A research group shows housework done by machine in a furnished test flat, and its visitors stand close by.
We need a household humanoid robot for it: a two-armed upper body on a wheeled base.

1. Volume is 2 robots a year. Parts, bought units and outside work should stay under EUR 150,000 each, with all tooling paid off over one year's robots.
2. It holds 2 kg in each hand with both arms stretched out forward, and 1.5 kg at the fingertips.
3. It picks clothes up off the floor.
4. It works with our floor sweeper, whose handle is 26 mm thick.
5. Upright with its arms down, it passes a clear doorway of 800 mm and turns round within a circle of 1.25 m.
6. It drives at 0.4 m/s or more, and crosses 10 mm door sills and 1:12 ramps.
7. It works for 45 minutes on a charge at a mean draw of 900 W, with no cable to the wall. Our chargers are for 48 V batteries and give up to 10 A.
8. It weighs no more than 155 kg, so that two people can push it when it is off.
9. Someone beside it and someone across the room can each stop it. After a stop it stays standing and keeps hold of what it carries.
10. If it touches a leg while driving forward, it stops gently and can still back away.
11. It runs indoors, in dry rooms with dust and lint. Visitors must not be able to reach belts or wiring.
12. The battery comes out without taking the body panels off.

# The design

## What the tasks ask of the joints

The worst case is both arms straight out, the torso level and 2 kg in each hand. The arm measures 796 mm from shoulder to fingertip, and the load sits 715 mm out. The load alone takes 2 × 9.81 × 0.715 = 14 N m at the shoulder. The arm's own links add about 27.

Each arm gets seven axes, so that a tray stays level while the elbow moves aside. With two wheels, one waist axis, three in the neck and six in each hand, that makes 32.

## Reaching the floor without longer arms

The shoulders are 1,210 mm up. The waist axis is 865 mm up and the shoulders 345 mm above it. A fingertip touches the floor when 865 + 345 cos θ = 796, which is a bow of 101.5°. The waist therefore goes to 103°.

| Choice | Taken | Why the others lose |
|---|---|---|
| Base | two driven wheels, six casters | A two-wheel balancer falls when a stop cuts its drives. Four steered wheels need up to eight motors. |
| Floor reach | bowing waist | A lift must drop the shoulders 414 mm, and the hanging arms, 225 mm off centre, land on a base 235 mm to each side. |
| Elbow drive | motor parallel to the axis, with a belt | An in-line unit 76 mm long, a 9 mm hub and two 6 mm cheeks make 97 mm, against 68.5 with the belt. |
| Hand | two fingers and a thumb | Five two-joint fingers need 20 motors for the pair of hands, against 12. |
| Covers | mostly printed; three large ones vacuum-formed, the rear box of sheet metal | Injection moulds would have to be paid off over two robots. |

## Standing still and still having grip

The drive wheels sit on the turning centre. Rigidly mounted, they would hang in the air when the casters stand on a sill. Each wheel and its motor therefore ride on two 16 mm rods, 6 mm up and 14 mm down. Two springs of 80 N and the carrier's own weight press the wheel down with about 220 N.

The two nose casters are rigid, because the robot leans on them when it reaches out. They touch the floor 198 mm ahead of the axle. The loaded robot, about 142 kg, has its centre 67 mm ahead and 430 mm up. Less what the wheel springs take, about 91 N m hold it down. Braking at 1.25 m/s² uses 142 × 1.25 × 0.43 = 76 N m.

## Torque, axis by axis

Values are in N m at the joint. Motors are counted at 70% gear efficiency.

| Axis | Needs | Rated / peak | What limits the rating | Brake |
|---|---|---|---|---|
| Waist | 195 | 206 / 400 | reducer; motor gives 1.27 × 2 × 160 × 0.7 = 284 | 416 |
| Shoulder pitch, roll | 41 | 47 / 100 | reducer; motor gives 56 | 96 |
| Upper-arm twist | 19 | 25 / 50 | motor | 48 |
| Elbow | 19 | 26 / 50 | motor | 48 |
| Forearm twist, wrist | 5.2 | 5.4 / 10 | reducer; motor gives 7 | 10 |
| Neck | 2.4 (2.4 kg at 100 mm) | 3 to 4 / 4 to 6 | bought unit | none |
| Wheel | 12.5 braking, 8 on the ramp | 17 / 25 | gear motor, 3:1 belt | 12 |

Strain wave reducers with crossed-roller bearings suit the arms: they are flat, and cables pass through the hollow ones. Six of an arm's seven joints use one bench-built cartridge of motor, brake and encoder, in three sizes. The reducers' screwed faces grip at least twice the peak torque. A second bearing opposite the reducer supports waist, shoulder roll and elbow.

At the waist, two 16 mm dowels 66 mm apart meet the ends of two arc slots, 4° past either limit. They take the peak torque as a couple: 400 / 0.066 = 6.1 kN each. The bearing between them is spared.

## Fingers that don't let go

A worm in each finger motor locks when power goes. With the thumb straight, 2 N m over 92 mm gives 22 N at its very end. The two fingers opposite, at 1 N m each, match it. At a friction of 0.6 that holds 2 × 0.6 × 22 = 26 N, against 15 N for 1.5 kg.

## Making two a year

| Pieces | Material | Process | What it asks of the shape |
|---|---|---|---|
| Deck, side plates, wheel carriers | S235 | laser-cut; the frame is welded | tabs in notches; slots and floating feet take up weld draw |
| Column | steel box tube | sawn, two pads ground | parallel seats for the waist's bearings |
| Waist, torso and arm frames, finger links | 6061-T6 | milled | open pockets, radii that a cutter can leave |
| Axles | C45 | turned | one collar, journals for the bearings |
| Shelf, hatch, rear box | 5052 | laser-cut; the box rolled | flat parts, threads in the sheet or clinch nuts |
| Skirt, lid | ABS | vacuum-formed | draft, trimmed rims |
| Nose, chest, head, arm covers | PA12 | powder-printed | 2.5 to 3 mm walls; nose and chest bonded from sections |
| Finger pads | NBR | cut from sheet | flat |

The cost aim decides the covers. Printing needs no mould. Three forming moulds, and a small one for the rubber fingertips, are few enough for two robots.

## Power, stopping and cables

The 48 V, 21 Ah pack holds 1,008 Wh. The task needs 900 × 0.75 = 675. A second 22 kg pack would take the robot to about 160 kg, over the limit.

A button on the skirt's back, 630 mm up, and a hand-held radio button open one safety relay. The skirt's 2.5 mm of ABS would give way under a blow on the button, so a 3.4 mm aluminium plate takes it to the skirt's two posts. The drives get 0.5 s to come to rest. From 0.51 m/s that takes 0.51 / 1.25 = 0.41 s. The brakes set, and then both contactors drop.

The front edge of soft rubber bars only forward drive. With anything within 0.5 m of the scanner, speed is held to 0.1 m/s, and the robot stops in 0.1² / (2 × 1.25) = 4 mm of the edge's 20. From 0.2 m/s it would take 16, and leave the edge only 20 ms to respond.

Arm cables run through the hollow pitch and twist joints, and loop round roll, elbow and wrist. One bus of 48 V and data goes from board to board, so few wires cross each joint.

Reducers, motors, bearings, belts, force sensors, scanner, cameras, casters and computers are bought.

## Assembly and service

1. Weld the frame, then fit casters, wheel carriers and electronics.
2. Fit the left waist plate and its reducer, the torso, then the right plate. Line the waist up before reaming its dowel holes.
3. Fit the covers of the belly and the base. Build the neck and head, then each arm from the shoulder outward, each with its covers as it grows. The forearm goes in with its covers on.
4. Close the chest, and try every range.

The battery slides out through the tail after four hatch screws and two battery screws. A cartridge is changed whole, because its rotor and reducer are bonded in. A fingertip motor comes out only after its pad is peeled off.

## Check against the brief

| Need | Verdict |
|---|---|
| 1 Cost | not costed; printed covers, few moulds and shared joint sizes serve it, but parts, bought units, outside work and tooling must be priced against the EUR 150,000 before release |
| 2 Payload | 2 kg met by calculation when its centre lies in the grip, with 4% in hand at the wrist and 5% at the waist; heating to be tested. 1.5 kg at the very fingertips met by calculation: the wrist needs 5.5 N m and its motor gives 7. The reducer's 5.4 is for its full life, of which (5.4 / 5.5)³ = 95% would be left if it always held so much |
| 3 Floor | met, thinly: at full bow the straight fingers reach 9 mm past floor level, and about 5 mm once they close on cloth |
| 4 Sweeper | grip on the 26 mm handle to be tested |
| 5 Doorway, turning | met: 720 mm with casters swung outward; 1,090 mm circle |
| 6 Speed | met: 0.51 m/s |
| 6 Ramp | met on torque: 8 of 17 N m a wheel; grip to be tested. Climbing takes 116 N of the 2 × 220 × 0.6 = 264 that the wheels grip for, but braking at 1.25 m/s² downhill would take 142 × 1.25 + 116 = 294. The controller must brake more gently there, and a speed from which that still takes under 0.5 s has to be worked out. It takes ramps only with the torso upright and the arms in: stretched out, slope and braking take 50 + 76 N m, and 91 hold it down. The controller bars driving in any pose that can't take both with room to spare |
| 6 Sill | missed by calculation, to be tested: the wheels keep contact, but a 60 mm caster needs a push of 1.1 times its load to climb 10 mm. The nose pair carries about 510 N, and the wheels grip for 2 × 220 × 0.6 = 264. May the flat's sills get 1:12 wedges? |
| 7 Run time | met by capacity: 1,008 Wh for 675; the chargers' full 10 A passes a fuse of 15 A, with socket and leads to match, as one of 10 A could open during a long charge |
| 8 Mass | specified at 138 kg, which the pieces add up to; to be weighed. Pushing it is missed with the key switch off, as the wheel brakes need 24 V to open; after a stop, a release button frees them. They need a hand release at the tail that springs back when let go, or the robot could roll off a ramp after a stop; how it opens them without the converter's 24 V has to be worked out. The release button latches, so it must then leave the wheels' brakes shut |
| 9 Stop | met for arms, hands and wheels; the head sinks, as the neck has no brakes. Whether it can trap a finger on its way down has to be worked out; if so, the neck must get them. The stop button is 630 mm up on the skirt's back; on the tail's panel it would be 362 mm up, and someone beside the robot would have to stoop for it |
| 10 Touch | 4 of 20 mm by calculation, which leaves the edge 16 / 100 = 0.16 s to respond; to be tested |
| 11 Dust, fingers | missed: the wrist's belt and cables can be touched between its cheeks, and a hand gets past the scanner to the bumper's lead; lint to be tested. The wrist needs a guard that leaves its range free, to be tried on a mock-up, as its cross turns 1 mm beside the belt's pulley; the lead needs a closed duct, whose way past the front caster and up to the shelf has to be worked out |
| 12 Battery | met: only its hatch comes off |

Three weak spots stay. The shoulder force sensor is rated for 100 N m, exactly the joint's peak: a stronger sensor, or a lower peak set in the drive, has to be settled before release. Sides and tail have no contact edge. Nothing but the camera on the crown looks backward. The controller therefore holds backing and turning to 0.1 m/s. Sides and tail must still get the nose's edge, and its way round casters, wheels and hatch has to be worked out; the robot may grow to 760 mm wide.

The model below doesn't have the brakes' hand release, the wrist's guard, the lead's duct or the edges on sides and tail yet. It can't be released before all of them are in and it has a way over the sills.

design.py (build123d, millimetres) builds the pieces and their assembly, and ends with product, the parts list, where each made piece names the folder of its shop programs. Part 1 of 6:

FILE: design.py
"""Assistant Robot AR: a two-armed housework robot on a wheeled base, 32 axes.

x is forward, y is the robot's left. Each link is drawn upright about its own joint; the frames near the end pose it.
"""
import math
from collections import defaultdict, namedtuple
from contextlib import contextmanager
from functools import cache

from build123d import *


# ---------------------------------------------------------------- skeleton
WHEEL_D, WHEEL_W, WHEEL_Y = 280, 32, 203          # tyre: diameter, width, inner face
AXLE_Z = WHEEL_D / 2
WAIST_X, WAIST_Z = 30, 865
SHOULDER_Y, SHOULDER_Z = 225, 345                 # from the waist axis
NECK_X, NECK_Z, NECK_L = 12, 416, 150             # yaw flange from the waist axis; on to the pitch and roll axes
UPPER_L, ELBOW_L, ELBOW_X = 170, 110, 6           # shoulder to twist flange; on to the elbow, which lies forward
FORE_L, WRIST_L = 128, 132                        # elbow to twist flange; on to the wrist centre
KNUCKLE_Z, PROXIMAL_L, DISTAL_L = 164, 50, 42     # wrist centre to the finger roots; the two finger links
KNUCKLE_X, KNUCKLE_Y = 26, 29                     # two fingers side by side, the thumb opposite

POSE = {"waist": 42, "neck yaw": 15, "neck pitch": -4, "neck roll": -4,
        "left shoulder pitch": 63, "left shoulder roll": -8, "left upper twist": -7, "left elbow": 27,
        "left forearm twist": -15, "left wrist pitch": -16, "left wrist yaw": -42,
        "right shoulder pitch": -44, "right shoulder roll": 21, "right upper twist": 13, "right elbow": 98,
        "right forearm twist": 0, "right wrist pitch": 0, "right wrist yaw": 0,
        **{f"left {finger} {joint}": angle for finger in ("index", "middle", "thumb") for joint, angle in (("root", 36), ("tip", 75))},
        **{f"right {finger} {joint}": angle for finger in ("index", "middle", "thumb") for joint, angle in (("root", 3), ("tip", 10))}}
LIMITS = {"waist": (-10, 103), "neck yaw": (-55, 55), "neck pitch": (-25, 65), "neck roll": (-40, 40),
          "shoulder pitch": (-50, 170), "shoulder roll": (-10, 110), "upper twist": (-90, 90), "elbow": (0, 130),
          "forearm twist": (-120, 120), "wrist pitch": (-70, 70), "wrist yaw": (-45, 45), "root": (-20, 90), "tip": (0, 90)}
# Each range is free with the other joints at their middle; the controller keeps links apart where two ends of range come together.
# At the joint: rated and peak torque in N m, degrees a second, and whether a brake or a self-locking worm holds it. In waist and arms,
# rated is the lesser of the reducer's torque for its full life and what the motor gives without a limit of time at 70% efficiency.
# Stretched out with the payload they carry 195, 41, 19, 19 and 5.2 N m from waist to wrist; their brakes hold 416, 96, 48, 48 and 10.
RATINGS = {"wheel": (17, 25, 210, True), "waist": (206, 400, 30, True), "neck yaw": (3, 4, 90, False), "neck pitch": (4, 6, 90, False), "neck roll": (3, 4, 90, False),
           "shoulder pitch": (47, 100, 90, True), "shoulder roll": (47, 100, 90, True), "upper twist": (25, 50, 120, True), "elbow": (26, 50, 120, True),
           "forearm twist": (5.4, 10, 150, True), "wrist pitch": (5.4, 10, 150, True), "wrist yaw": (5.4, 10, 150, True),
           "Finger root": (1, 2, 120, True), "Finger tip": (0.6, 1, 120, True), "Thumb root": (2, 3, 60, True), "Thumb tip": (1.2, 2, 60, True)}
# The thumb opposes both fingers and is geared twice as low: it pinches with 27 N, which holds 33 N at a friction of 0.6.
PAYLOAD, GRASP_Z = 2, 175                         # kg in each hand (1.5 at the fingertips); wrist centre to the middle of what the fingers close round

# ---------------------------------------------------------------- covers
WALL, SEAM = 2.5, 1.0
POST_D, POST_BORE, POST_FLOOR = 11, 6.5, 3        # a cover's sunk screw post
BASE_HALF, BASE_Z, TAIL_X, SPLIT_X = 235, 36, -455, -45
CREASE_Z, LID_Z, SKIRT_TOP, SKIRT_SEAM_X = 365, 388, 810, -92
ARCH_R = 150
# Plans of the nose: height, x of the middle, of the cheek and of the corner, half width, corner radius.
NOSE_ROWS = [(BASE_Z, 294, 280, 222, BASE_HALF, 45), (64, 294, 280, 222, BASE_HALF, 45), (150, 290, 272, 208, BASE_HALF, 55),
             (285, 286, 258, 186, BASE_HALF, 70), (CREASE_Z, 180, 166, 104, BASE_HALF, 66)]
SLOT_Z, SLOT_H, SLOT_W = 122, 44, 350             # the scanner's slot
ARM_R, FOREARM_R, BARREL_R, HUB_R, RING_Y = 52, 48, 46, 67, 158
BARREL_X, LUG_X = (-66, 61), (8, 47)              # the shoulder's barrel, and the upper arm's lug in it
LUG_END_Y, ARM_TOP_Z = -24, -24                   # the lug's band and the tube's top end blunt here, not in a feather edge
UPPER_SEAM, FORE_SEAM = 178, 92                   # twist seams, from shoulder and elbow
HEAD_HALF = 102
HEAD_SIDE = [(118, 119, 3), (-136, 119, 36), (-136, -56, 34), (56, -60, 24), (118, 16, 6)]
EYES, EYE_D = [(39, 94), (-39, 94), (54, 40), (-54, 40)], 28

# ---------------------------------------------------------------- screws and fits
PITCH = {2: 0.4, 3: 0.5, 4: 0.7, 5: 0.8, 6: 1.0, 8: 1.25}
CORE = {2: 1.6, 3: 2.5, 4: 3.3, 5: 4.2, 6: 5.0, 8: 6.8}
CLEAR = {2: 2.4, 3: 3.4, 4: 4.5, 5: 5.5, 6: 6.6, 8: 9.0}
HEAD = {2: 3.8, 3: 5.5, 4: 7.0, 5: 8.5, 6: 10.0, 8: 13.0}
KEY = {2: 1.5, 3: 2.5, 4: 3.0, 5: 4.0, 6: 5.0, 8: 6.0}
DEEP = {2: 5, 3: 7, 4: 9, 5: 11, 6: 13, 8: 17}     # thread in a blind hole
LENGTHS = (5, 6, 8, 10, 12, 16, 20, 25, 30, 35, 40, 45, 50, 55, 60, 65)
LEAD_IN, PLAY, PILOT = 0.4, 0.04, 1.5              # chamfer at a seat; clearance of a spigot; depth of a register
SEAT_PRESS, JOURNAL_PRESS = 0.01, 0.01             # a bearing's seat is K7, its journal k5
# Dowels, ISO 2338, as (diameter, length): pressed or bonded half way into one piece, and a slip fit in the other. Both holes are reamed.
PIN_3, PIN_4, PIN_6, PIN_16 = (3, 8), (4, 12), (6, 16), (16, 35)
PIN_FOR = {3: PIN_3, 4: PIN_3, 5: PIN_4, 8: PIN_6}   # the one that clocks a circle of such screws
PIN_PRESS, PIN_PLAY, REAM, REAM_16 = 0.01, 0.03, 0.2, 0.5

X, Y, Z = Vector(1, 0, 0), Vector(0, 1, 0), Vector(0, 0, 1)
LOW = (Align.CENTER, Align.CENTER, Align.MIN)
HIGH = (Align.CENTER, Align.CENTER, Align.MAX)
MIDDLE = [(0, 0)]
FAR = 600


# ================================================================ sketching and feature helpers
def facing(normal, x=0.0, y=0.0, z=0.0, across=None):
    """The plane through a point that looks along normal. Its u runs along x, or along y if it looks along x."""
    normal = Vector(normal)
    return Plane((x, y, z), x_dir=across or (Y if abs(normal.X) > 0.7 else X), z_dir=normal)


def plan(z):
    """u = x, v = y; looks up."""
    return Plane.XY.offset(z)


def side(y):
    """u = x, v = z; looks along -y."""
    return Plane.XZ.offset(-y)


def front(x):
    """u = y, v = z; looks along +x."""
    return Plane.YZ.offset(x)


def flipped(plane):
    return Plane(plane.origin, plane.x_dir, -plane.z_dir)


def circle_of(diameter, count, first=0.0):
    return [(diameter / 2 * math.cos(a), diameter / 2 * math.sin(a)) for a in (math.radians(first + 360 * k / count) for k in range(count))]


def grid(u, v):
    return [(u, v), (-u, v), (-u, -v), (u, -v)]


def mirrored(half):
    """An outline that is symmetric about its u axis, from its corners at v >= 0."""
    return [*half, *((u, -v, *r) for u, v, *r in reversed(half) if v)]


def oblong(u0, u1, v0, v1, r=0):
    return [(u0, v0, r), (u1, v0, r), (u1, v1, r), (u0, v1, r)]


def outline(plane, corners, inset=0.0):
    """A face on plane from corners (u, v, radius), with every side moved in by inset."""
    points, radii = [Vector(c[0], c[1]) for c in corners], [c[2] if len(c) > 2 else 0 for c in corners]
    if sum(a.cross(b).Z for a, b in zip(points, points[1:] + points[:1])) < 0:
        points, radii = points[::-1], radii[::-1]
    bends = []
    for k, (point, r) in enumerate(zip(points, radii)):
        come, go = (point - points[k - 1]).normalized(), (points[(k + 1) % len(points)] - point).normalized()
        turn = math.atan2(come.cross(go).Z, come.dot(go))
        inward = Z.cross(come + go).normalized()
        point += inward * (inset / math.cos(turn / 2))
        r = r and max(r - math.copysign(1, turn) * inset, 0.5)
        run = r * abs(math.tan(turn / 2))
        bends.append((point - come * run, point + inward * math.copysign(r / math.cos(turn / 2) - r, turn), point + go * run))
    edges = []
    for (start, crown, end), following in zip(bends, bends[1:] + bends[:1]):
        if (end - start).length > 1e-6:
            edges.append(Edge.make_three_point_arc(start, crown, end))
        if (following[0] - end).length > 1e-6:
            edges.append(Edge.make_line(end, following[0]))
    return plane * Face(Wire(edges))


def disc(plane, diameter, u=0.0, v=0.0):
    return plane * Pos(u, v) * Face(Wire.make_circle(diameter / 2))


def inside_corner(plane, u, v, du, dv, r=10):
    """The fillet that an end mill leaves in a corner at (u, v), which is open toward (du, dv)."""
    a, b = du * (r + 1), dv * (r + 1)
    return outline(plane, [(u, v, r), (u + a, v), (u + a, v - dv), (u - du, v - dv), (u - du, v + b), (u, v + b)])


def tangent_round(u, v, r, left, right):
    """Corners that run from the point left round a circle to the point right, clockwise."""
    def touch(point, hand):
        du, dv = point[0] - u, point[1] - v
        return math.atan2(dv, du) + hand * math.acos(r / math.hypot(du, dv))
    first = touch(left, -1)
    sweep = (first - touch(right, 1)) % math.tau
    reach = r / math.cos(sweep / 4)
    return [left, *((u + reach * math.cos(first - f * sweep), v + reach * math.sin(first - f * sweep), r) for f in (0.25, 0.75)), right]


def boss(plane, spots, d, height, mode=Mode.ADD):
    with Locations(plane), Locations(*spots):
        Cylinder(d / 2, height, align=LOW, mode=mode)


def drill(plane, spots, d, depth):
    """Holes into the face that plane lies on."""
    with Locations(plane), Locations(*spots):
        Cylinder(d / 2, depth, align=HIGH, mode=Mode.SUBTRACT)


def tap(plane, spots, size, through=None):
    """Threads at their major diameter, through so thick a wall or blind, with the core hole three pitches deeper."""
    drill(plane, spots, size, through or DEEP[size])
    if not through:
        drill(plane, spots, CORE[size], DEEP[size] + 3 * PITCH[size])


def sink(plane, spots, size, depth, head_depth=0.0):
    """Clearance holes, counterbored for the heads."""
    drill(plane, spots, CLEAR[size], depth)
    if head_depth:
        drill(plane, spots, HEAD[size] + 0.5, head_depth)


def seat(plane, d, depth, spots=MIDDLE):
    """A bore that locates something, with its lead-in."""
    drill(plane, spots, d, depth)
    with Locations(plane), Locations(*spots):
        Cone(d / 2 - 0.1, d / 2 + LEAD_IN, LEAD_IN + 0.1, align=HIGH, mode=Mode.SUBTRACT)


def pin_seat(plane, spots, pin, pointed=False):
    """Blind holes that dowels are pressed into, each with its drill's end beyond the reamer's; a jig's drill leaves its point."""
    d, length = pin
    drill(plane, spots, d - PIN_PRESS, length / 2)
    drill(plane, spots, d - REAM, length / 2 + 1)
    if pointed:
        with Locations(plane.offset(-length / 2 - 1)), Locations(*spots):
            Cone(0, (d - REAM) / 2, 0.3 * (d - REAM), align=HIGH, mode=Mode.SUBTRACT)


def pin_hole(plane, spots, pin, thick):
    """Holes that slip over dowels."""
    drill(plane, spots, pin[0] + PIN_PLAY, thick)


def journal(plane, d, height):
    """A pin that a bearing is pushed onto, with its lead-in."""
    boss(plane, MIDDLE, d, height - LEAD_IN)
    with Locations(plane.offset(height - LEAD_IN)):
        Cone(d / 2, d / 2 - LEAD_IN, LEAD_IN, align=LOW)


def turned(profile):
    """The half section (radius, z) of a round piece, to be revolved about z."""
    return outline(Plane.XZ, profile)


def sleeve_section(inner, outer, low, high):
    return turned(oblong(inner / 2, outer / 2, low, high))


def hollowed(form, seats=()):
    """A cover: form(0) less form(WALL), with a sunk post on each seat (a plane on the frame, looking outward)."""
    with BuildPart() as room:
        add(form(WALL))
        for plane in seats:
            boss(plane, MIDDLE, POST_D, 150, Mode.SUBTRACT)
    with BuildPart() as cover:
        add(form(0))
        add(room.part, mode=Mode.SUBTRACT)
        for plane in seats:
            boss(plane, MIDDLE, CLEAR[3], POST_FLOOR, Mode.SUBTRACT)
            boss(plane.offset(POST_FLOOR), MIDDLE, POST_BORE, 150, Mode.SUBTRACT)
    return cover.part


def half_of(whole, plane, gap=SEAM / 2):
    """What lies in front of plane, less half the gap."""
    with BuildPart() as half:
        add(whole)
        split(bisect_by=plane.offset(gap / 2))
    return half.part


def section_of(whole, *planes):
    """What lies in front of all planes."""
    with BuildPart() as cut:
        add(whole)
        for plane in planes:
            split(bisect_by=plane)
    return cut.part


def other_hand(piece, about=Plane.XZ):
    with BuildPart() as twin:
        add(piece)
        mirror(about=about, mode=Mode.REPLACE)
    return twin.part


# ================================================================ drive units
# Flat strain wave units with a crossed-roller output bearing. z = 0 is the output face; the unit lies below it.
Gear = namedtuple("Gear", "size ratio d length pcd bolt bolts spigot flange flange_pcd flange_bolt flange_bolts")
G14 = Gear(14, 100, 55, 25, 49, 3, 4, 38, 31, 25, 3, 4)
G20 = Gear(20, 120, 70, 30, 64, 3, 6, 50, 45, 34, 4, 6)
G25 = Gear(25, 160, 85, 37, 79, 3, 12, 70, 58, 42, 5, 8)
G40 = Gear(40, 160, 126, 52, 117, 5, 10, 100, 90, 72, 8, 8)
# With screws of grade 12.9 their rings grip 57, 112, 277 and 940 N m and their outputs 29, 102, 270 and 1,170; a dowel clocks each.
RING_FLANGE, SPIGOT = 8, 2
# A cartridge: such a unit with a frameless motor, rear bearing, brake and encoder in a turned housing behind it.
Cartridge = namedtuple("Cartridge", "gear can stack gap_d shaft shaft_bore sleeve_bore bearing brake")
C14 = Cartridge(G14, 37, 6, 24, 12, 9.5, 6.5, "6801", 9)
C20 = Cartridge(G20, 46, 8, 30, 17, 14, 11, "6803", 11)
C25 = Cartridge(G25, 41, 8, 42, 17, 14, 11, "6803", 11)
LIP, TIE_SUNK, SEAL_GAP = 1.5, 2.2, 0.2           # the lip in front of a rotor's bearing; depth of a tie screw's head; play at a lip seal
WINDING, ENCODER_L, LEAD_HOLE, LEAD_SLOT = 3, 5, 4.5, 3.2
# Bore, outside, width, and the outside of the inner ring.
BEARINGS = {"6801": (12, 21, 5, 14.9), "6802": (15, 24, 5, 17.9), "6803": (17, 26, 5, 19.9), "6805": (25, 37, 7, 28.8)}


def ring_spots(g, turn=0):
    return circle_of(g.pcd, g.bolts, 180 / g.bolts + turn)


def flange_spots(g):
    return circle_of(g.flange_pcd, g.flange_bolts, 180 / g.flange_bolts)


def tie_spots(g, turn=0):
    """Between a ring's screws: two small ones that make a cartridge one unit. The dowel to the frame lies behind the first."""
    return circle_of(g.pcd, 2, turn + 360 / g.bolts * math.ceil(g.bolts / 6))


def flange_pin(g):
    return circle_of(g.flange_pcd, 1)


def brake_spots(c):
    return circle_of(c.gear.spigot - 10.4, 3)


def cartridge_length(c):
    return c.gear.length + c.can


def stations(c):
    """Heights in a cartridge: the stator's stack from front to back, the bearing's front and the bulkhead's back."""
    stack = -c.gear.length - SPIGOT - 1 - WINDING
    bearing = stack - c.stack - WINDING - 1 - LIP
    return stack, stack - c.stack, bearing, bearing - BEARINGS[c.bearing][2]


def sleeve_d(c):
    return c.shaft_bore - 1


def ring_mount(plane, g, through, cable=0, turn=0, slot=0):
    """Where a cartridge or a reducer stands: its register, threads and dowel. On a wide circle the dowel has a radial slot, and only clocks the ring."""
    seat(plane, g.spigot + PLAY, SPIGOT + 0.5)
    tap(plane, ring_spots(g), g.bolt, through)
    (u, v), (d, length) = tie_spots(g, turn)[0], PIN_FOR[g.bolt]
    if slot:
        with BuildSketch(plane) as oblong_hole, Locations((u, v)):
            SlotCenterToCenter(slot, d + PIN_PLAY, math.degrees(math.atan2(v, u)))
        extrude(oblong_hole.sketch, -length / 2 - 1, mode=Mode.SUBTRACT)
    else:
        pin_hole(plane, [(u, v)], (d, length), through)
    if cable:
        drill(plane, MIDDLE, cable, through)


def flange_mount(plane, g, thick, cable=0, head_depth=0.0):
    """Where a link sits on an output: plane is the output's face, and the link lies in front of it."""
    seat(flipped(plane).offset(PILOT), g.flange + PLAY, PILOT)
    sink(plane.offset(thick), flange_spots(g), g.flange_bolt, thick, head_depth)
    pin_hole(plane.offset(thick), flange_pin(g), PIN_FOR[g.flange_bolt], thick)
    if cable:
        drill(plane.offset(thick), MIDDLE, cable, thick)


@cache
def make_reducer_ring(g, shaft, tied=True):
    """A plate with a lip seal on the input shaft keeps its grease in. The lip is left off"""
    r, body, back = g.flange / 2 + 0.1, (g.pcd - HEAD[g.bolt] - 1) / 2, -g.length
    with BuildPart() as ring:
        revolve(turned([(r, -2), (body, -2), (body, back + RING_FLANGE), (g.d / 2, back + RING_FLANGE), (g.d / 2, back), (g.spigot / 2, back),
                        (g.spigot / 2, back - SPIGOT), (r, back - SPIGOT), (r, -9.1), (r + 2.5, -9.1), (r + 2.5, -4.9), (r, -4.9)]), Axis.Z)
        drill(plan(back + RING_FLANGE), ring_spots(g), CLEAR[g.bolt], RING_FLANGE)
        revolve(sleeve_section(shaft + SEAL_GAP, g.flange + 1, back - SPIGOT, back - 0.1), Axis.Z)
        if tied:
            sink(plan(back + RING_FLANGE), tie_spots(g), 2, RING_FLANGE, TIE_SUNK)
        else:
            pin_seat(flipped(plan(back)), [(u, -v) for u, v in tie_spots(g)[:1]], PIN_FOR[g.bolt])
    return ring.part


@cache
def make_reducer_output(g, bore):
    """Output flange, inner race and flexspline. No anvil reaches its back, so its dowel is a slip fit, and bonded."""
    r, floor, pin = g.flange / 2, -DEEP[g.flange_bolt] - 3, PIN_FOR[g.flange_bolt]
    with BuildPart() as output:
        revolve(turned([(bore / 2, 0), (r, 0), (r, -5), (r + 2.5, -5), (r + 2.5, -9), (r, -9), (r, -g.length), (r - 1, -g.length), (r - 1, floor), (bore / 2, floor)]), Axis.Z)
        drill(plan(0), flange_spots(g), g.flange_bolt, DEEP[g.flange_bolt])
        pin_hole(plan(0), flange_pin(g), pin, pin[1] / 2)
    return output.part


@cache
def make_wave_generator(c):
    """The rotor shaft stops on its front wall, whose lip seal runs on the cable sleeve."""
    g, wall = c.gear, 8 - c.gear.length
    with BuildPart() as generator:
        revolve(sleeve_section(c.shaft + PLAY, g.flange - 2.2, -g.length, wall), Axis.Z)
        revolve(sleeve_section(sleeve_d(c) + SEAL_GAP, c.shaft + 6, wall, wall + 3), Axis.Z)
    return generator.part


@cache
def make_input_shaft(g, d, length):
    """The wave generator of a belt-driven unit, with its own shaft."""
    with BuildPart() as shaft:
        boss(plan(-g.length), MIDDLE, g.flange - 2.2, 8)
        boss(plan(-g.length), MIDDLE, d + 8, g.length - DEEP[g.flange_bolt] - 3.1)
        extrude(flatted(plan(-g.length - length), d), length)
    return shaft.part


def flatted(plane, d, play=0.0):
    """A shaft's section with its driving flat."""
    r = (d + play) / 2
    flat = r - (1 if d > 12 else 0.5)
    half = math.sqrt(r * r - flat * flat)
    return plane * Face(Wire([Edge.make_three_point_arc((flat, half), (-r, 0), (flat, -half)), Edge.make_line((flat, -half), (flat, half))]))


@cache
def make_stator(c):
    first, last, *_ = stations(c)
    with BuildPart() as stator:
        revolve(sleeve_section(c.gap_d + 0.8, c.gear.spigot, last, first), Axis.Z)
        revolve(sleeve_section(c.gap_d + 2, c.gear.spigot - 4, last - WINDING, first + WINDING), Axis.Z)
    return stator.part


@cache
def make_rotor(c):
    first, last, *_ = stations(c)
    with BuildPart() as rotor:
        revolve(sleeve_section(c.shaft + PLAY, c.gap_d, last - 1, first + 1), Axis.Z)
    return rotor.part


@cache
def make_brake_body(c):
    """Its face shuts the bearing's seat, and holds the outer ring against the lip."""
    top, outer = stations(c)[3], c.gear.spigot - 6
    with BuildPart() as brake:
        revolve(sleeve_section(c.shaft + 5, outer, top - c.brake, top), Axis.Z)
        revolve(sleeve_section(c.shaft + 5, outer - 7.6, top - 5.2, top - 2.3), Axis.Z, mode=Mode.SUBTRACT)
        sink(plan(top), brake_spots(c), 2, c.brake)
    return brake.part


@cache
def make_brake_disc(c):
    """Its hub stops on the bearing's inner ring, and the encoder's ring on the hub."""
    top = stations(c)[3]
    with BuildPart() as brake:
        revolve(sleeve_section(c.shaft + PLAY, c.shaft + 2.6, top - c.brake - 1, top), Axis.Z)
        revolve(sleeve_section(c.shaft + 2, c.shaft + 4.6, top - c.brake + 1, top - 1), Axis.Z)
        revolve(sleeve_section(c.shaft + 2, c.gear.spigot - 14, top - 5, top - 2.5), Axis.Z)
    return brake.part


@cache
def make_encoder_head(c):
    top = stations(c)[3] - c.brake
    with BuildPart() as head:
        revolve(sleeve_section(c.shaft + 10.6, c.gear.spigot - 6, top - ENCODER_L, top), Axis.Z)
        sink(plan(top), brake_spots(c), 2, ENCODER_L)
    return head.part


@cache
def make_encoder_ring(c):
    top = stations(c)[3] - c.brake
    with BuildPart() as ring:
        revolve(sleeve_section(c.shaft + PLAY, c.shaft + 10, top - ENCODER_L, top - 1), Axis.Z)
    return ring.part


@cache
def make_bearing_inner(number):
    bore, _, width, inner = BEARINGS[number]
    with BuildPart() as ring:
        revolve(sleeve_section(bore, inner, 0, width), Axis.Z)
    return ring.part


@cache
def make_bearing_outer(number):
    _, outside, width, inner = BEARINGS[number]
    with BuildPart() as ring:
        revolve(sleeve_section(inner + 0.1, outside, 0.3, width - 0.3), Axis.Z)
        revolve(sleeve_section(outside - inner + BEARINGS[number][0], outside, 0, width), Axis.Z)
    return ring.part


# Housed motors. z = 0 is the mounting face, the shaft points up; steps: (diameter, length) of gearhead, motor, brake, encoder.
Motor = namedtuple("Motor", "steps pilot pcd first bolt shaft reach")
WHEEL_MOTOR = Motor(((52, 60), (45, 50), (42, 18), (36, 10)), 32, 42, 0, 4, 12, 34)
WAIST_MOTOR = Motor(((66, 8), (60, 84), (56, 28), (46, 16)), 36, 50, 0, 5, 14, 34)
ELBOW_MOTOR = Motor(((43, 27), (40, 12), (32, 7)), 14, 30, 45, 3, 5, 15)


def motor_spots(m):
    """Turned so that a key passes the belt to each of them."""
    return circle_of(m.pcd, 4, m.first)


TAKE_UP = 0.5                                     # so far a motor shifts either way on its screws, to tension its belt
WIDE = {3: (4.1, 7), 5: (6.1, 10)}                 # screw: hole and counterbore that let it shift


def floating_mount(plane, thick, pilot, pilot_depth, spots, size, sunk):
    """Wide holes for what stands on plane and is screwed from the plate's other face."""
    drill(plane, MIDDLE, pilot + 2 * TAKE_UP + 0.2, pilot_depth)
    drill(plane, spots, WIDE[size][0], thick)
    drill(flipped(plane).offset(thick), [(u, -v) for u, v in spots], WIDE[size][1], sunk)


@cache
def make_motor_case(m):
    with BuildPart() as case:
        boss(plan(0), MIDDLE, m.pilot, 2)
        z = 0
        for d, length in m.steps:
            z -= length
            boss(plan(z), MIDDLE, d, length)
        drill(plan(2), MIDDLE, m.shaft + 0.1, 22)
        drill(plan(0), motor_spots(m), m.bolt, DEEP[m.bolt])
    return case.part


@cache
def make_motor_shaft(m):
    with BuildPart() as shaft:
        boss(plan(-19.9), MIDDLE, m.shaft, 23)
        extrude(flatted(plan(3), m.shaft), m.reach - 3)
    return shaft.part


# Toothed pulleys lie from z = 0 to their width. Teeth are trapezoids, and belts are drawn by their backs, on the tips of the teeth
Pulley = namedtuple("Pulley", "pitch teeth width bore")
WHEEL_PULLEYS = Pulley(5, 20, 16, WHEEL_MOTOR.shaft), Pulley(5, 60, 16, 25)
WAIST_PULLEYS = Pulley(5, 22, 16, WAIST_MOTOR.shaft), Pulley(5, 44, 16, 14)
ELBOW_PULLEYS = Pulley(3, 18, 7, ELBOW_MOTOR.shaft), Pulley(3, 36, 7, 6)
WRIST_PULLEY = Pulley(5, 32, 10, 18)
KEY_W, KEY_H, KEY_L, KEY_SUNK = 8, 7, 28, 4       # DIN 6885 key of the wheel axle


def centres(small, large, length):
    """How far apart the pulleys lie in a belt of that pitch length."""
    r, big = (p.pitch * p.teeth / math.tau for p in (small, large))
    free = length - math.pi * (r + big)
    return round((free + math.sqrt(free ** 2 - 8 * (big - r) ** 2)) / 4, 1)


WHEEL_BELT, WAIST_BELT = centres(*WHEEL_PULLEYS, 450), centres(*WAIST_PULLEYS, 450)
ELBOW_BELT, WRIST_BELT = centres(*ELBOW_PULLEYS, 210), centres(WRIST_PULLEY, WRIST_PULLEY, 330)


def tip_r(p):
    return p.pitch * p.teeth / math.tau - 0.12 * p.pitch


@cache
def make_pulley(p):
    r, deep, corners = tip_r(p), 0.36 * p.pitch, []
    for k in range(p.teeth):
        for part, radius in ((0, r), (0.42, r), (0.56, r - deep), (0.86, r - deep)):
            corners.append((radius * math.cos(math.tau * (k + part) / p.teeth), radius * math.sin(math.tau * (k + part) / p.teeth)))
    with BuildPart() as pulley:
        extrude(outline(plan(0), corners), p.width)
        if p.teeth < 36:                          # flanges keep the belt on
            boss(plan(0), MIDDLE, 2 * r + 2.6, 0.4)
            boss(plan(p.width - 0.4), MIDDLE, 2 * r + 2.6, 0.4)
        if p.bore < 25:
            extrude(flatted(plan(0), p.bore, PLAY), p.width, mode=Mode.SUBTRACT)
        else:
            boss(plan(0), MIDDLE, p.bore + PLAY, p.width, Mode.SUBTRACT)
            extrude(outline(plan(0), oblong(0, p.bore / 2 + 3.3, -KEY_W / 2, KEY_W / 2)), p.width, mode=Mode.SUBTRACT)
    return pulley.part


@cache
def make_belt(small, large, apart):
    """Round the large pulley at the origin, and the small one so far along x."""
    lean = math.asin((tip_r(large) - tip_r(small)) / apart)
    with BuildPart() as belt:
        for thick, mode in ((0.35 * large.pitch, Mode.ADD), (0, Mode.SUBTRACT)):
            a, b = tip_r(large) + thick, tip_r(small) + thick
            with BuildSketch(plan(0.5)):
                with BuildLine():
                    big = ThreePointArc((a * math.sin(lean), a * math.cos(lean)), (-a, 0), (a * math.sin(lean), -a * math.cos(lean)))
                    little = ThreePointArc((apart + b * math.sin(lean), b * math.cos(lean)), (apart + b, 0), (apart + b * math.sin(lean), -b * math.cos(lean)))
                    Line(big @ 0, little @ 0)
                    Line(big @ 1, little @ 1)
                make_face()
            extrude(amount=large.width - 1, mode=mode)
    return belt.part


# Neck actuator: z = 0 is its output face.
NECK_FLANGE, NECK_BODY, NECK_OUT = 48, 44, 30
NECK_CASE_SPOTS, NECK_OUT_SPOTS, NECK_PINS = circle_of(52, 4, 45), circle_of(20, 4, 45), circle_of(20, 2)


@cache
def make_neck_actuator():
    with BuildPart() as case:
        extrude(outline(plan(-8), oblong(-NECK_FLANGE / 2, NECK_FLANGE / 2, -NECK_FLANGE / 2, NECK_FLANGE / 2, 10)), 4)
        boss(plan(-36), MIDDLE, NECK_BODY, 28)
        boss(plan(-56), MIDDLE, NECK_BODY - 3, 20)
        drill(plan(-4), MIDDLE, NECK_OUT + 0.1, 8.1)
        drill(plan(-4), NECK_CASE_SPOTS, CLEAR[3], 4)
    return case.part


@cache
def make_neck_output():
    with BuildPart() as output:
        boss(plan(-12), MIDDLE, NECK_OUT, 12)
        drill(plan(0), NECK_OUT_SPOTS, 3, DEEP[3])
        pin_hole(plan(0), NECK_PINS, PIN_3, PIN_3[1] / 2)
    return output.part


# Finger gearmotor: its output drum turns about y at the origin, and its case stands up along z.
FINGER_HALF, FINGER_MOTOR_L, DRUM_D, DRUM_W = 10, 36, 14, 21
FINGER_BOLTS, FINGER_LEAD, DRUM_SPOTS, DRUM_PINS = (22.5, 31.5), 16, circle_of(9, 2, 90), circle_of(9, 2)


@cache
def make_finger_motor():
    h = FINGER_HALF
    with BuildPart() as case:
        extrude(outline(side(0), [(-h, -h, h), (h, -h, h), (h, FINGER_MOTOR_L), (-h, FINGER_MOTOR_L)]), h, both=True)
        drill(side(-h), MIDDLE, DRUM_D + 0.1, 2 * h)
        for z in FINGER_BOLTS:
            drill(facing(-X, -h, 0, z), MIDDLE, 3, DEEP[3])
    return case.part


@cache
def make_finger_output():
    """Its dowel holes are deep enough to drive the dowels on into them, which frees the link."""
    with BuildPart() as drum:
        extrude(disc(side(0), DRUM_D), DRUM_W / 2, both=True)
        chamfer(drum.edges().filter_by(GeomType.CIRCLE), LEAD_IN)
        drill(side(-DRUM_W / 2), DRUM_SPOTS, 2, DRUM_W)
        pin_hole(side(-DRUM_W / 2), DRUM_PINS, PIN_3, PIN_3[1] + 1)
        pin_hole(facing(Y, y=DRUM_W / 2), MIDDLE, PIN_3, PIN_3[1] + 1)
    return drum.part


# Six-axis force sensors: z = 0 lies on what carries them, and the next link sits on top.
Sensor = namedtuple("Sensor", "d length inner inner_bolt outer outer_bolt pilot bore register")
SHOULDER_SENSOR = Sensor(76, 26, tuple(flange_spots(G25)), 5, tuple(circle_of(60, 6, 30)), 5, 22, 12, G25.flange)
WRIST_SENSOR = Sensor(60, 16, tuple(circle_of(30, 4, 45)), 4, tuple(grid(21, 12)), 4, 18, 0, 0)
SENSOR_GRIP = 9


@cache
def make_force_sensor(s):
    with BuildPart() as sensor:
        boss(plan(0), MIDDLE, s.d, s.length)
        boss(plan(s.length), MIDDLE, s.pilot, 2)
        if s.register:
            revolve(sleeve_section(s.register + PLAY, s.register + 12, -PILOT, 0), Axis.Z)
            drill(plan(s.length + 2), MIDDLE, s.bore, s.length + 2)
            pin_hole(flipped(plan(0)), flange_pin(G25), PIN_4, SENSOR_GRIP)
        else:
            boss(plan(-2), MIDDLE, s.pilot, 2)
        sink(plan(s.length), s.inner, s.inner_bolt, s.length, s.length - SENSOR_GRIP)
        drill(plan(s.length), s.outer, s.outer_bolt, DEEP[s.outer_bolt])
    return sensor.part


# ================================================================ other bought parts
@cache
def make_cap_screw(size, length):
    with BuildPart() as screw:
        r, tip = HEAD[size] / 2, 0.12 * size
        revolve(turned([(0, -length), (size / 2 - tip, -length), (size / 2, tip - length), (size / 2, 0), (r, 0), (r, 0.9 * size), (r - 0.085 * size, size), (0, size)]), Axis.Z)
        with BuildSketch(plan(size)):
            RegularPolygon(KEY[size] / 2, 6, major_radius=False)
        extrude(amount=-0.55 * size, mode=Mode.SUBTRACT)
    return screw.part


@cache
def make_button_screw(size, length):
    with BuildPart() as screw:
        r, tip = 0.95 * size, 0.12 * size
        revolve(turned([(0, -length), (size / 2 - tip, -length), (size / 2, tip - length), (size / 2, 0), (r, 0), (r, 0.08 * size), (0.9 * r, 0.22 * size), (0.42 * r, 0.55 * size), (0, 0.55 * size)]), Axis.Z)
        with BuildSketch(plan(0.55 * size)):
            RegularPolygon(0.32 * size, 6, major_radius=False)
        extrude(amount=-0.33 * size, mode=Mode.SUBTRACT)
    return screw.part


TAPPING_D, TAPPING_L, TAPPING_PILOT = 2.9, 9.5, 2.3


@cache
def make_tapping_screw():
    with BuildPart() as screw:
        revolve(turned([(0, -TAPPING_L), (0.3, -TAPPING_L), (TAPPING_D / 2, -7.2), (TAPPING_D / 2, 0), (2.75, 0), (2.75, 1.4), (1.8, 2.4), (0, 2.4)]), Axis.Z)
        for turn in (0, 90):
            with Locations(Pos(0, 0, 2.4) * Rot(0, 0, turn)):
                Box(3, 0.7, 1.3, align=HIGH, mode=Mode.SUBTRACT)
    return screw.part


@cache
def make_dowel(pin):
    d, length = pin
    with BuildPart() as dowel:
        boss(plan(0), MIDDLE, d, length)
        chamfer(dowel.edges().filter_by(GeomType.CIRCLE), d / 10)
    return dowel.part


CLINCH_HOLE = 4.2


@cache
def make_clinch_nut():
    with BuildPart() as nut:
        revolve(turned([(1.5, -0.9), (CLINCH_HOLE / 2, -0.9), (CLINCH_HOLE / 2, 0), (3.15, 0), (3.15, 1.5), (1.5, 1.5)]), Axis.Z)
    return nut.part


BUSH_D, GROMMET_GRIP = 12, 0.1


@cache
def make_grommet(hole):
    """Its lip lies on z = 0, and its sleeve in the hole below."""
    r, (wall, length) = hole / 2 + GROMMET_GRIP, (0.6, 5) if hole < BUSH_D else (1, 7.5)
    bore = hole / 2 - wall
    with BuildPart() as grommet:
        revolve(turned([(bore, -length), (r, -length), (r, 0), (r + 0.8, 0), (r + 0.8, 0.8), (bore + 0.4, 0.8), (bore, 0)]), Axis.Z)
    return grommet.part


@cache
def make_slot_liner(slot, length):
    """Grommet for a slot (u0, u1, v0, v1, radius); its lip lies on z = 0."""
    with BuildPart() as liner:
        extrude(outline(plan(0), oblong(*slot), -0.1), -length)                               # 0.2 over the slot's width
        extrude(outline(plan(0), oblong(*slot), -0.7), 0.6)
        extrude(outline(plan(0.6), oblong(*slot), 0.6), -length - 0.6, mode=Mode.SUBTRACT)
    return liner.part


CLIP_D, CLIP_T, CLIP_ARM = 19, 1.6, 18


@cache
def make_cable_clip():
    """A lined P-clip: its tab lies on z = 0 about its screw, and its eye runs along y."""
    with BuildPart() as clip:
        extrude(outline(side(0), oblong(-CLIP_ARM, 6, 0, CLIP_T)), 5, both=True)
        extrude(disc(side(0), CLIP_D + 2 * CLIP_T, -CLIP_ARM, CLIP_D / 2 + CLIP_T + 0.2), 5, both=True)
        extrude(disc(side(0), CLIP_D, -CLIP_ARM, CLIP_D / 2 + CLIP_T + 0.2), 5, both=True, mode=Mode.SUBTRACT)
        sink(plan(CLIP_T), MIDDLE, 4, CLIP_T)
    return clip.part


STUD_L = 6


@cache
def make_standoff(length):
    """Hexagon post, M4 at both ends."""
    with BuildPart() as post:
        with BuildSketch():
            RegularPolygon(5, 6, major_radius=False)
        extrude(amount=length)
        boss(plan(-STUD_L), MIDDLE, 4, STUD_L)
        drill(plan(length), MIDDLE, 4, 10)
    return post.part


@cache
def make_axle_key():
    with BuildPart() as key:
        with BuildSketch():
            SlotOverall(KEY_L, KEY_W)
        extrude(amount=KEY_H)
    return key.part


AXLE_WASHER, ROD_WASHER, SHELF_WASHER = 3, 1.6, 0.8      # thicknesses


@cache
def make_washer(bore, outside, thick):
    with BuildPart() as washer:
        revolve(sleeve_section(bore, outside, 0, thick), Axis.Z)
    return washer.part


# A drive wheel's guides: ground rods, long linear ball bearings in blocks of the SC16LUU size, and springs.
ROD_D, ROD_L, ROD_BOLT = 16, 190, 6
GUIDE_W, GUIDE_L, GUIDE_H, GUIDE_AXIS, GUIDE_SPOTS = 50, 85, 38.5, 19, grid(18, 30)
SPRING_WIRE, SPRING_D, SPRING_COILS, SPRING_L, SPRING_FREE = 2, 22, 11, 70, 128        # 1.4 N/mm: 80 N as fitted


@cache
def make_guide_rod():
    with BuildPart() as rod:
        boss(plan(0), MIDDLE, ROD_D, ROD_L)
        chamfer(rod.edges().filter_by(GeomType.CIRCLE), 0.5)
        drill(flipped(plan(0)), MIDDLE, ROD_BOLT, DEEP[ROD_BOLT])
    return rod.part


@cache
def make_guide_block():
    """It stands on z = 0, and its bore runs along y."""
    with BuildPart() as block:
        half = [(GUIDE_W / 2, 0), (GUIDE_W / 2, 32.5), (14, 32.5), (8, GUIDE_H)]
        extrude(outline(side(0), [*half, *((-u, v) for u, v in reversed(half))]), GUIDE_L / 2, both=True)
        extrude(disc(side(0), ROD_D + PLAY, 0, GUIDE_AXIS), GUIDE_L / 2, both=True, mode=Mode.SUBTRACT)
        drill(flipped(plan(0)), GUIDE_SPOTS, 5, DEEP[5])
    return block.part


@cache
def make_wheel_spring():
    """As fitted, with ground ends."""
    with BuildPart() as spring:
        with BuildLine():
            coil = Helix(SPRING_L / (SPRING_COILS + 1), SPRING_L, SPRING_D / 2)
        with BuildSketch(Plane(coil @ 0, z_dir=coil % 0)):
            Circle(SPRING_WIRE / 2)
        sweep(path=coil, is_frenet=True)
        Box(2 * SPRING_D, 2 * SPRING_D, SPRING_L, align=LOW, mode=Mode.INTERSECT)
    return spring.part


RIM_D = 244


@cache
def make_tyre():
    with BuildPart() as tyre:
        revolve(turned([(RIM_D / 2 + 0.1, 0), (WHEEL_D / 2, 0, 8), (WHEEL_D / 2, WHEEL_W, 8), (RIM_D / 2 + 0.1, WHEEL_W)]), Axis.Z)
    return tyre.part


# Swivel casters: z = 0 is the floor, and a wheel trails toward -x. The four at the sides are sprung: as drawn each presses with 100 N;
# it gives 6 mm, and follows the floor 3 mm down. The robot leans on the two in the nose when it reaches out: they are rigid
Caster = namedtuple("Caster", "piece d trail sprung")
SIDE_CASTER, FRONT_CASTER = Caster("Caster", 72, 24, True), Caster("Front caster", 60, 18, False)
CASTER_H, CASTER_PLATE, CASTER_SPOTS = 96, 50, grid(18, 18)


@cache
def make_caster_plate():
    with BuildPart() as plate:
        extrude(outline(plan(CASTER_H - 6), oblong(-CASTER_PLATE / 2, CASTER_PLATE / 2, -CASTER_PLATE / 2, CASTER_PLATE / 2, 5)), 6)
        boss(plan(CASTER_H - 13), MIDDLE, 40, 7)
        boss(plan(CASTER_H - 20), MIDDLE, 12, 7)
        drill(plan(CASTER_H), CASTER_SPOTS, 5, 6)
    return plate.part


@cache
def make_caster_fork(c):
    top = CASTER_H - 13.1
    with BuildPart() as fork:
        extrude(outline(side(0), tangent_round(-c.trail, c.d / 2, 10, (21, top), (-25, top))), 18, both=True)
        extrude(outline(side(0), oblong(-50, 50, 0, top - 4)), 14.5, both=True, mode=Mode.SUBTRACT)
        boss(plan(top - 8.5), MIDDLE, 15, 8.5)
        if c.sprung:
            boss(plan(top - 24), [(18, 0)], 12, 22)   # the spring's can
        extrude(disc(side(0), 8, -c.trail, c.d / 2), 20, both=True)
        drill(plan(top), MIDDLE, 12.1, 8)
    return fork.part


@cache
def make_caster_wheel(c):
    r = c.d / 2
    with BuildPart() as wheel:
        revolve(turned([(4.05, -14.3), (10, -14.3), (12, -9), (r - 12, -9), (r - 10, -13), (r, -13, 7), (r, 13, 7), (r - 10, 13), (r - 12, 9), (12, 9), (10, 14.3), (4.05, 14.3)]), Axis.Z)
    return wheel.part


# Cased units with two mounting lugs: length, width, height, size of screw.
Case = namedtuple("Case", "length width height bolt")
BATTERY, COMPUTER, AMPLIFIER = Case(200, 280, 190, 6), Case(130, 140, 150, 4), Case(90, 34, 110, 4)
CONVERTER, CONTACTOR, FUSE_HOLDER = Case(90, 62, 90, 4), Case(44, 40, 58, 4), Case(44, 22, 28, 4)
CHOPPER, FUSE_BLOCK, SAFETY_RELAY, RADIO_STOP = Case(80, 34, 62, 4), Case(80, 34, 36, 4), Case(100, 24, 110, 4), Case(80, 34, 50, 4)
ARM_FUSE, LUG_T = Case(20, 14, 18, 3), 3


def lug_spots(case):
    u = case.length / 2 + 1.75 * case.bolt
    return grid(u, case.width / 2 - 20) if case.width > 100 else [(u, 0), (-u, 0)]


@cache
def make_cased(case):
    with BuildPart() as unit:
        extrude(outline(plan(0), oblong(-case.length / 2, case.length / 2, -case.width / 2, case.width / 2, 3)), case.height)
        Box(case.length + 6.5 * case.bolt, case.width - 8, LUG_T, align=LOW)
        drill(plan(LUG_T), lug_spots(case), CLEAR[case.bolt], LUG_T)
    return unit.part


@cache
def make_battery():
    """With a handle on its back to draw it out by."""
    back = -BATTERY.length / 2
    with BuildPart() as battery:
        add(make_cased(BATTERY))
        extrude(outline(plan(60), [(back, -62), (back - 36, -62, 12), (back - 36, 62, 12), (back, 62)]), 14)
        extrude(outline(plan(60), [(back, -54), (back - 28, -54, 5), (back - 28, 54, 5), (back, 54)]), 14, mode=Mode.SUBTRACT)
    return battery.part


SCANNER_X, SCANNER_HALF, SCANNER_SPOTS = 190, 77.5, [(x, y) for x in (-62, -8) for y in (-92, 92)]


@cache
def make_laser_scanner():
    """Of the LMS200's size, with its mounting lugs at z = 0 and its half-round window level with the slot."""
    h = SCANNER_HALF
    with BuildPart() as scanner:
        extrude(outline(plan(-46), [(-h, -h), (h, -h, h - 0.5), (h, h, h - 0.5), (-h, h)]), 100)
        extrude(outline(plan(54), oblong(-h, 58, -h, h, 10)), 110)
        extrude(outline(plan(0), oblong(-72, 2, -101, 101, 4)), LUG_T)
        drill(plan(LUG_T), SCANNER_SPOTS, CLEAR[5], LUG_T)
    return scanner.part


SONAR_W, SONAR_H, SONAR_T, SONAR_SPOTS = 60, 46, 2, [(24, 17), (-24, -17)]


@cache
def make_sonar():
    with BuildPart() as sonar:
        extrude(outline(plan(0), oblong(-SONAR_W / 2, SONAR_W / 2, -SONAR_H / 2, SONAR_H / 2, 2)), SONAR_T)
        boss(plan(SONAR_T), [(13, 0), (-13, 0)], 17, 7)
        drill(plan(SONAR_T + 7), [(13, 0), (-13, 0)], 13, 1.5)
        drill(plan(SONAR_T), SONAR_SPOTS, 3.2, SONAR_T)
    return sonar.part


BUMPER_Z, BUMPER_H, BUMPER_T, BUMPER_LEAD = 22, 36, 20, (-24, 14)


@cache
def make_bumper():
    """A rubber safety edge, bent to the nose, with round end caps."""
    with BuildPart() as bumper:
        _, *row = NOSE_ROWS[0]
        extrude(outline(plan(BUMPER_Z), prow(*row, 0), -BUMPER_T), BUMPER_H)
        extrude(outline(plan(BUMPER_Z), oblong(228, 400, -226, 226)), BUMPER_H, mode=Mode.INTERSECT)
        fillet([e for e in bumper.edges() if e.center().X > 240 and abs(e.center().Z - BUMPER_Z - BUMPER_H / 2) > 17 and abs(e.center().Y) < 215], 7)
        boss(plan(BUMPER_Z), [(246, 220), (246, -220)], 50, BUMPER_H + 12)
        extrude(outline(plan(BUMPER_Z), prow(*row, 0)), FAR, mode=Mode.SUBTRACT)
        for plane in BUMPER_SEATS:
            boss(plane, MIDDLE, CLEAR[3], 3, Mode.SUBTRACT)
            boss(plane.offset(3), MIDDLE, 7, 30, Mode.SUBTRACT)
    return bumper.part


CAMERA_SPOTS, CAMERA_L = [(9, 9), (-9, -9)], 30


@cache
def make_face_camera():
    with BuildPart() as camera:
        extrude(outline(plan(0), oblong(-14, 14, -14, 14, 3)), 14)
        boss(plan(14), MIDDLE, 22, 6)
        boss(plan(20), MIDDLE, EYE_D + 2, CAMERA_L - 20)
        drill(plan(CAMERA_L), MIDDLE, 18, 1.5)
        drill(flipped(plan(0)), [(u, -v) for u, v in CAMERA_SPOTS], 2, DEEP[2])
    return camera.part


CROWN_SPOTS = [(-40, 0), (16, 0)]


@cache
def make_crown_camera():
    """The all-round camera, standing on the head's shelf at z = 0."""
    with BuildPart() as camera:
        extrude(outline(plan(0), oblong(-54, 30, -18, 18, 6)), 42)
        extrude(outline(plan(38), oblong(-68, -14, -23, 23, 16)), 40)
        revolve(outline(Plane.XZ.shift_origin((10, 0, 0)), [(0, 38), (23, 38), (23, 62, 3), (15, 64), (13, 76, 10), (0, 76)]), Axis((10, 0, 0), Z))
        boss(plan(78), [(-58, 0)], 7, 12)
        drill(flipped(plan(0)), CROWN_SPOTS, 3, DEEP[3])
    return camera.part


PANEL_T, PANEL_HOLE = 3.42, 22.3                  # the 22 mm cut-out of IEC 60947-5


@cache
def make_panel_part(head_d, head_h):
    """A button, switch or socket that a nut holds from behind the panel."""
    with BuildPart() as part:
        revolve(turned([(0, -34), (10, -34), (10, -20), (11, -20), (11, 0), (14, 0), (14, 5),
                        (9, 5), (9, head_h - 7), (head_d / 2, head_h - 7), (head_d / 2, head_h, 4), (0, head_h)]), Axis.Z)
    return part.part


@cache
def make_panel_nut():
    with BuildPart() as nut:
        with BuildSketch():
            RegularPolygon(13.5, 6, major_radius=False)
            Circle(11, mode=Mode.SUBTRACT)
        extrude(amount=5)
    return nut.part


# ================================================================ turned parts of the cartridges
def motor_housing_section(c):
    """The rotor's bearing goes in from behind, up to a lip; the brake is screwed on after it."""
    g, e = c.gear, LEAD_IN
    _, last, bearing, bulkhead = stations(c)
    outside = BEARINGS[c.bearing][1]
    top, back, bore = -g.length, -cartridge_length(c), (g.spigot + PLAY) / 2
    room, hole, race = bore - 3, outside / 2 - 1.3, (outside - SEAT_PRESS) / 2
    return [(bore + e, top), (g.d / 2 - e, top), (g.d / 2, top - e), (g.d / 2, back), (g.spigot / 2, back), (g.spigot / 2, back - SPIGOT + e), (g.spigot / 2 - e, back - SPIGOT),
            (room + e, back - SPIGOT), (room, back - SPIGOT + e), (room, bulkhead), (race + e, bulkhead), (race, bulkhead + e), (race, bearing),
            (hole, bearing), (hole, bearing + LIP), (bore - 1.5, bearing + LIP), (bore - 1.5, last), (bore, last), (bore, top - e)]


def lead_holes(c):
    """Where the leads of the stator and of brake and encoder leave the housing, toward -x."""
    _, last, _, bulkhead = stations(c)
    return [facing(-X, -c.gear.d / 2, 0, z) for z in (last - 1.5, bulkhead - c.brake - 1)]


def lead_slot_depth(c):
    """From the spigot's end into the rear lead hole: brake and encoder slide in with their lead in this slot."""
    return lead_holes(c)[1].origin.Z - 1 + cartridge_length(c) + SPIGOT


@cache
def make_motor_housing(c, tapped=False):
    """Tapped at both ends, it is screwed on from behind, and can be shifted with its belt on."""
    with BuildPart() as housing:
        revolve(turned(motor_housing_section(c)), Axis.Z)
        if tapped:
            for plane in (plan(-c.gear.length), flipped(plan(-cartridge_length(c)))):
                tap(plane, ring_spots(c.gear), c.gear.bolt)
        else:
            sink(plan(-c.gear.length), ring_spots(c.gear), c.gear.bolt, c.can)
            tap(plan(-c.gear.length), tie_spots(c.gear), 2)
            pin_seat(flipped(plan(-cartridge_length(c))), [(u, -v) for u, v in tie_spots(c.gear)[:1]], PIN_3, True)
        tap(plan(stations(c)[2] + LIP), brake_spots(c), 2, LIP + BEARINGS[c.bearing][2])
        for plane in lead_holes(c):
            drill(plane, MIDDLE, LEAD_HOLE, (c.gear.d - c.gear.spigot) / 2 + 4.5)
        extrude(outline(plan(-cartridge_length(c) - SPIGOT), oblong(-c.gear.d, 0, -LEAD_SLOT / 2, LEAD_SLOT / 2)), lead_slot_depth(c), mode=Mode.SUBTRACT)
    return housing.part


def rotor_shaft_section(c):
    _, last, bearing, bulkhead = stations(c)
    top, end, r, bore, e = 8 - c.gear.length, bulkhead - c.brake - ENCODER_L, (c.shaft + JOURNAL_PRESS) / 2, c.shaft_bore / 2, 0.3
    return [(bore, top), (r - e, top), (r, top - e), (r, last - 1), (r + 1.25, last - 1), (r + 1.25, bearing), (r, bearing), (r, end + e), (r - e, end), (bore, end)]


@cache
def make_rotor_shaft(c):
    with BuildPart() as shaft:
        revolve(turned(rotor_shaft_section(c)), Axis.Z)
    return shaft.part


def cable_sleeve_section(c):
    r, bore, end = (sleeve_d(c) - PLAY) / 2, c.sleeve_bore / 2, -cartridge_length(c) - 1
    return [(bore + 0.4, 0), (r, 0), (r, end + 0.3), (r - 0.3, end), (bore + 0.4, end), (bore, end + 0.4), (bore, -0.4)]


@cache
def make_cable_sleeve(c):
    """Bonded into the output, it keeps the cable off the spinning shaft."""
    with BuildPart() as sleeve:
        revolve(turned(cable_sleeve_section(c)), Axis.Z)
    return sleeve.part


# ================================================================ boards
BOARD_T, BOARD_W, BOARD_HEAD = 1.6, 32, 18         # the head is the short end, from the screws
SERVO_BOARD_L, SMALL_BOARD_L = 60, 50
BOARD_SPOTS, INSULATOR_T = [(0, 12.5), (0, -12.5)], 2
BUS_V, BUS_PEG = 7.3, 2.6                         # the bus plugs, from the middle; their pegs, from the edge


@cache
def make_drive_board(length, bus_end=0):
    """Servo, bridge and stop boards share their width and screws. The bus plugs have their pegs at the head (1) or the tail (-1)."""
    with BuildPart() as board:
        extrude(outline(plan(0), oblong(BOARD_HEAD - length, BOARD_HEAD, -BOARD_W / 2, BOARD_W / 2)), BOARD_T)
        drill(plan(BOARD_T), BOARD_SPOTS, 3.2, BOARD_T)
        if bus_end:
            edge = BOARD_HEAD if bus_end > 0 else BOARD_HEAD - length
            drill(plan(BOARD_T), [(edge - BUS_PEG * bus_end, v) for v in (-BUS_V, BUS_V)], 3, BOARD_T)
    return board.part


@cache
def make_board_insulator():
    with BuildPart() as insulator:
        extrude(outline(plan(0), oblong(-5, 5, -BOARD_W / 2 - 1, BOARD_W / 2 + 1, 2)), INSULATOR_T)
        drill(plan(INSULATOR_T), BOARD_SPOTS, CLEAR[3], INSULATOR_T)
    return insulator.part

def board_seat(normal, x, y, z, along=Z):
    """A board's place on a frame: its long end points against along."""
    return facing(normal, x, y, z, along)


# ================================================================ chassis
STEEL_T, DECK_T = 6.35, 9.53
DECK_TOP = CASTER_H + DECK_T
BOX_T, BOX_R, BOX_POST = 1.52, 40, 65             # the rear box: sheet, inside radius of its corners, its posts
SIDE_Y = BASE_HALF - BOX_T - BOX_POST             # outer face of the side plates
SHELF_Z, SHELF_T, LID_POST = 328.3, 4.76, 210
LID_TOP = SHELF_Z + SHELF_T + LID_POST + WALL
COLUMN_X, COLUMN_Y, COLUMN_T, COLUMN_TOP, SKIRT_POST = 101.6, 177.8, 6.35, 650, 120
SKIRT_BACK_X = WAIST_X - COLUMN_X / 2 - SKIRT_POST - WALL
CASTERS = [(x, s * y) for x, y in ((216, 108), (-186, 300), (-380, 300)) for s in (1, -1)]
BATTERY_X, BATTERY_PLAY = -300, 0.5
BATTERY_BOLTS = [(BATTERY_X + u, v) for u, v in lug_spots(BATTERY) if u < 0]
BATTERY_NOSE = BATTERY_X + BATTERY.length / 2 + 3.25 * BATTERY.bolt       # the edge of its front lug
BATTERY_STOP_SPOTS, BATTERY_STOP_H = [(BATTERY_NOSE + 7, y) for y in (-100, 100)], 10
WHEEL_SLIDE, WHEEL_GUARD_SPOTS = 2, [(-60, 0), (-84, 0)]      # the motor slides so far either way in its slots
# Each drive wheel rides with its motor on a carrier in a window of the side plate. Two springs and the carrier's own weight press it
# down with 220 N, and with 190 N in a hollow of 10 mm: it keeps its grip while the casters stand on a 13 mm sill or a 1:12 ramp.
# Stretched out with the payload, 142 kg stand 67 mm before the axle and 430 high, and the front casters touch the floor at 198. Less what
# the wheels' springs take, 91 N m hold the robot down: enough for 1.5 m/s2. It brakes with 1.25 at most, and takes ramps and sills upright.
CARRIER_X, CARRIER_TOP, CARRIER_UP, CARRIER_DOWN, HUB_NOTCH = (-152, 81), 206, 6, 14, 38
BELT_TILT, ROD_XS, ROD_Y = 8, (-62, 55), SIDE_Y - STEEL_T - GUIDE_AXIS
GUIDE_Z = DECK_TOP + CARRIER_DOWN + GUIDE_L / 2
GUIDE_BOLTS = [(x + u, GUIDE_Z + v) for x in ROD_XS for u, v in GUIDE_SPOTS]
BRIDGE_X, BRIDGE_Z, BRIDGE_H, BRIDGE_BOLTS = sum(ROD_XS) / 2, GUIDE_Z + GUIDE_L / 2 + SPRING_L, 20, (-34, 0, 34)
FENDER_Z, FENDER_X, FENDER_WEB_X, CASTER_SWEEP = BASE_Z - 7, 90, 98, 101
FENDER_HOLDS = [(160, s * 180) for s in (1, -1)]  # tooling holes: they hold the fender on the router and hang it for painting
HUB_D, HUB_FLANGE, HUB_SPOTS = 46, 5, circle_of(56, 4, 45)
NOSE_POSTS, BOX_POSTS = [(152, 215), (60, 312)], [(-130, 312), (-280, 200), (-385, 312)]
SHELF_BOLTS, DECK_BUSH = (-390, -220, -50), (140, 124)       # the bumper's lead comes up through this bush
# Two tabs set each side plate in notches of the deck for welding. What the weld then draws is taken up where parts are screwed on: a guide
# rod's foot shifts 1.5 mm either way, and is tightened last, with the carrier run up and down; the shelf has slots, for 2.2 mm at each plate.
SIDE_TABS, TAB_PLAY, ROD_HOLE, SHELF_HOLE = [(-310, -270), (88, 108)], 0.2, 9, (7.5, 5)
SHELF_SPOTS = [(x, s * (SIDE_Y - STEEL_T / 2)) for x in SHELF_BOLTS for s in (1, -1)]
YOKE_BOLTS = [(WAIST_X + x, z) for x in (-32, 32) for z in (565, 600, 635)]
YOKE_PINS, YOKE_Y, COLUMN_PAD_Z = [(WAIST_X - 32, 582), (WAIST_X + 32, 618)], COLUMN_Y / 2 - 0.5, 545
STAY_Z, STAY_SPOTS, SKIRT_BACK_SPOTS = 540, [(14, 0), (-14, 0)], [(60, 630), (-60, 630)]
STOP_SPOT, STOP_HEAD = (0, 630), (38, 26)         # the stop button, between the skirt's two posts, where nobody has to stoop for it


@cache
def make_deck():
    with BuildPart() as deck:
        half = [(108, 81, 4), (243, 81, 4), (243, 139, 8), (208, 174, 8), (HUB_NOTCH, 174, 4), (HUB_NOTCH, 116, 10), (-HUB_NOTCH, 116, 10), (-HUB_NOTCH, 174, 4),
                (-158, 174, 8), (-158, 328, 10), (-214, 328, 10), (-214, 174, 12), (-352, 174, 12), (-352, 328, 10), (-408, 328, 10), (-408, 174, 8), (-432, 174, 10)]
        extrude(outline(plan(CASTER_H), mirrored(half)), DECK_T)
        for u0, u1 in ((-380, -220), (-150, -60)):
            extrude(outline(plan(CASTER_H), oblong(u0, u1, -100, 100, 20)), DECK_T, mode=Mode.SUBTRACT)
        for first, last in SIDE_TABS:
            for s in (1, -1):
                extrude(outline(plan(CASTER_H), oblong(first - TAB_PLAY / 2, last + TAB_PLAY / 2, s * (SIDE_Y - STEEL_T), s * BASE_HALF)), DECK_T, mode=Mode.SUBTRACT)
        top = plan(DECK_TOP)
        drill(top, [DECK_BUSH], BUSH_D, DECK_T)
        sink(top, [(x + u, y + v) for x, y in CASTERS for u, v in CASTER_SPOTS], 5, DECK_T)
        drill(top, [(x, s * ROD_Y) for x in ROD_XS for s in (1, -1)], ROD_HOLE, DECK_T)
        tap(top, BATTERY_BOLTS, BATTERY.bolt, DECK_T)
        tap(top, BATTERY_STOP_SPOTS, 5, DECK_T)
        tap(top, [(SCANNER_X + u, v) for u, v in SCANNER_SPOTS], 5, DECK_T)
    return deck.part


@cache
def make_side_plate():
    """Drawn flat: x along the robot, y up."""
    top = plan(STEEL_T)
    with BuildPart() as plate:
        extrude(outline(plan(0), [(-410, DECK_TOP), (112, DECK_TOP), (166, 190, 20), (166, 236, 20), (80, SHELF_Z, 20), (-410, SHELF_Z)]), STEEL_T)
        for window in (oblong(-385, -305, 140, 290, 14), oblong(-255, -175, 190, 300, 14), oblong(-130, 60, 230, 262, 14), [(100, 150, 6), (138, 205, 10), (100, 262, 6)],
                       oblong(CARRIER_X[0] - 2, CARRIER_X[1] + 2, 0, CARRIER_TOP + CARRIER_UP, 4)):
            extrude(outline(plan(0), window), STEEL_T, mode=Mode.SUBTRACT)
        for tab in SIDE_TABS:
            extrude(outline(plan(0), oblong(*tab, CASTER_H + 1, DECK_TOP)), STEEL_T)
        sink(top, [(BRIDGE_X + x, BRIDGE_Z + BRIDGE_H / 2) for x in BRIDGE_BOLTS], 5, STEEL_T)
        tap(top, NOSE_POSTS, 3, STEEL_T)
        tap(top, BOX_POSTS, 4, STEEL_T)
        tap(facing(Y, 0, SHELF_Z, STEEL_T / 2), [(x, 0) for x in SHELF_BOLTS], 3)
    return plate.part
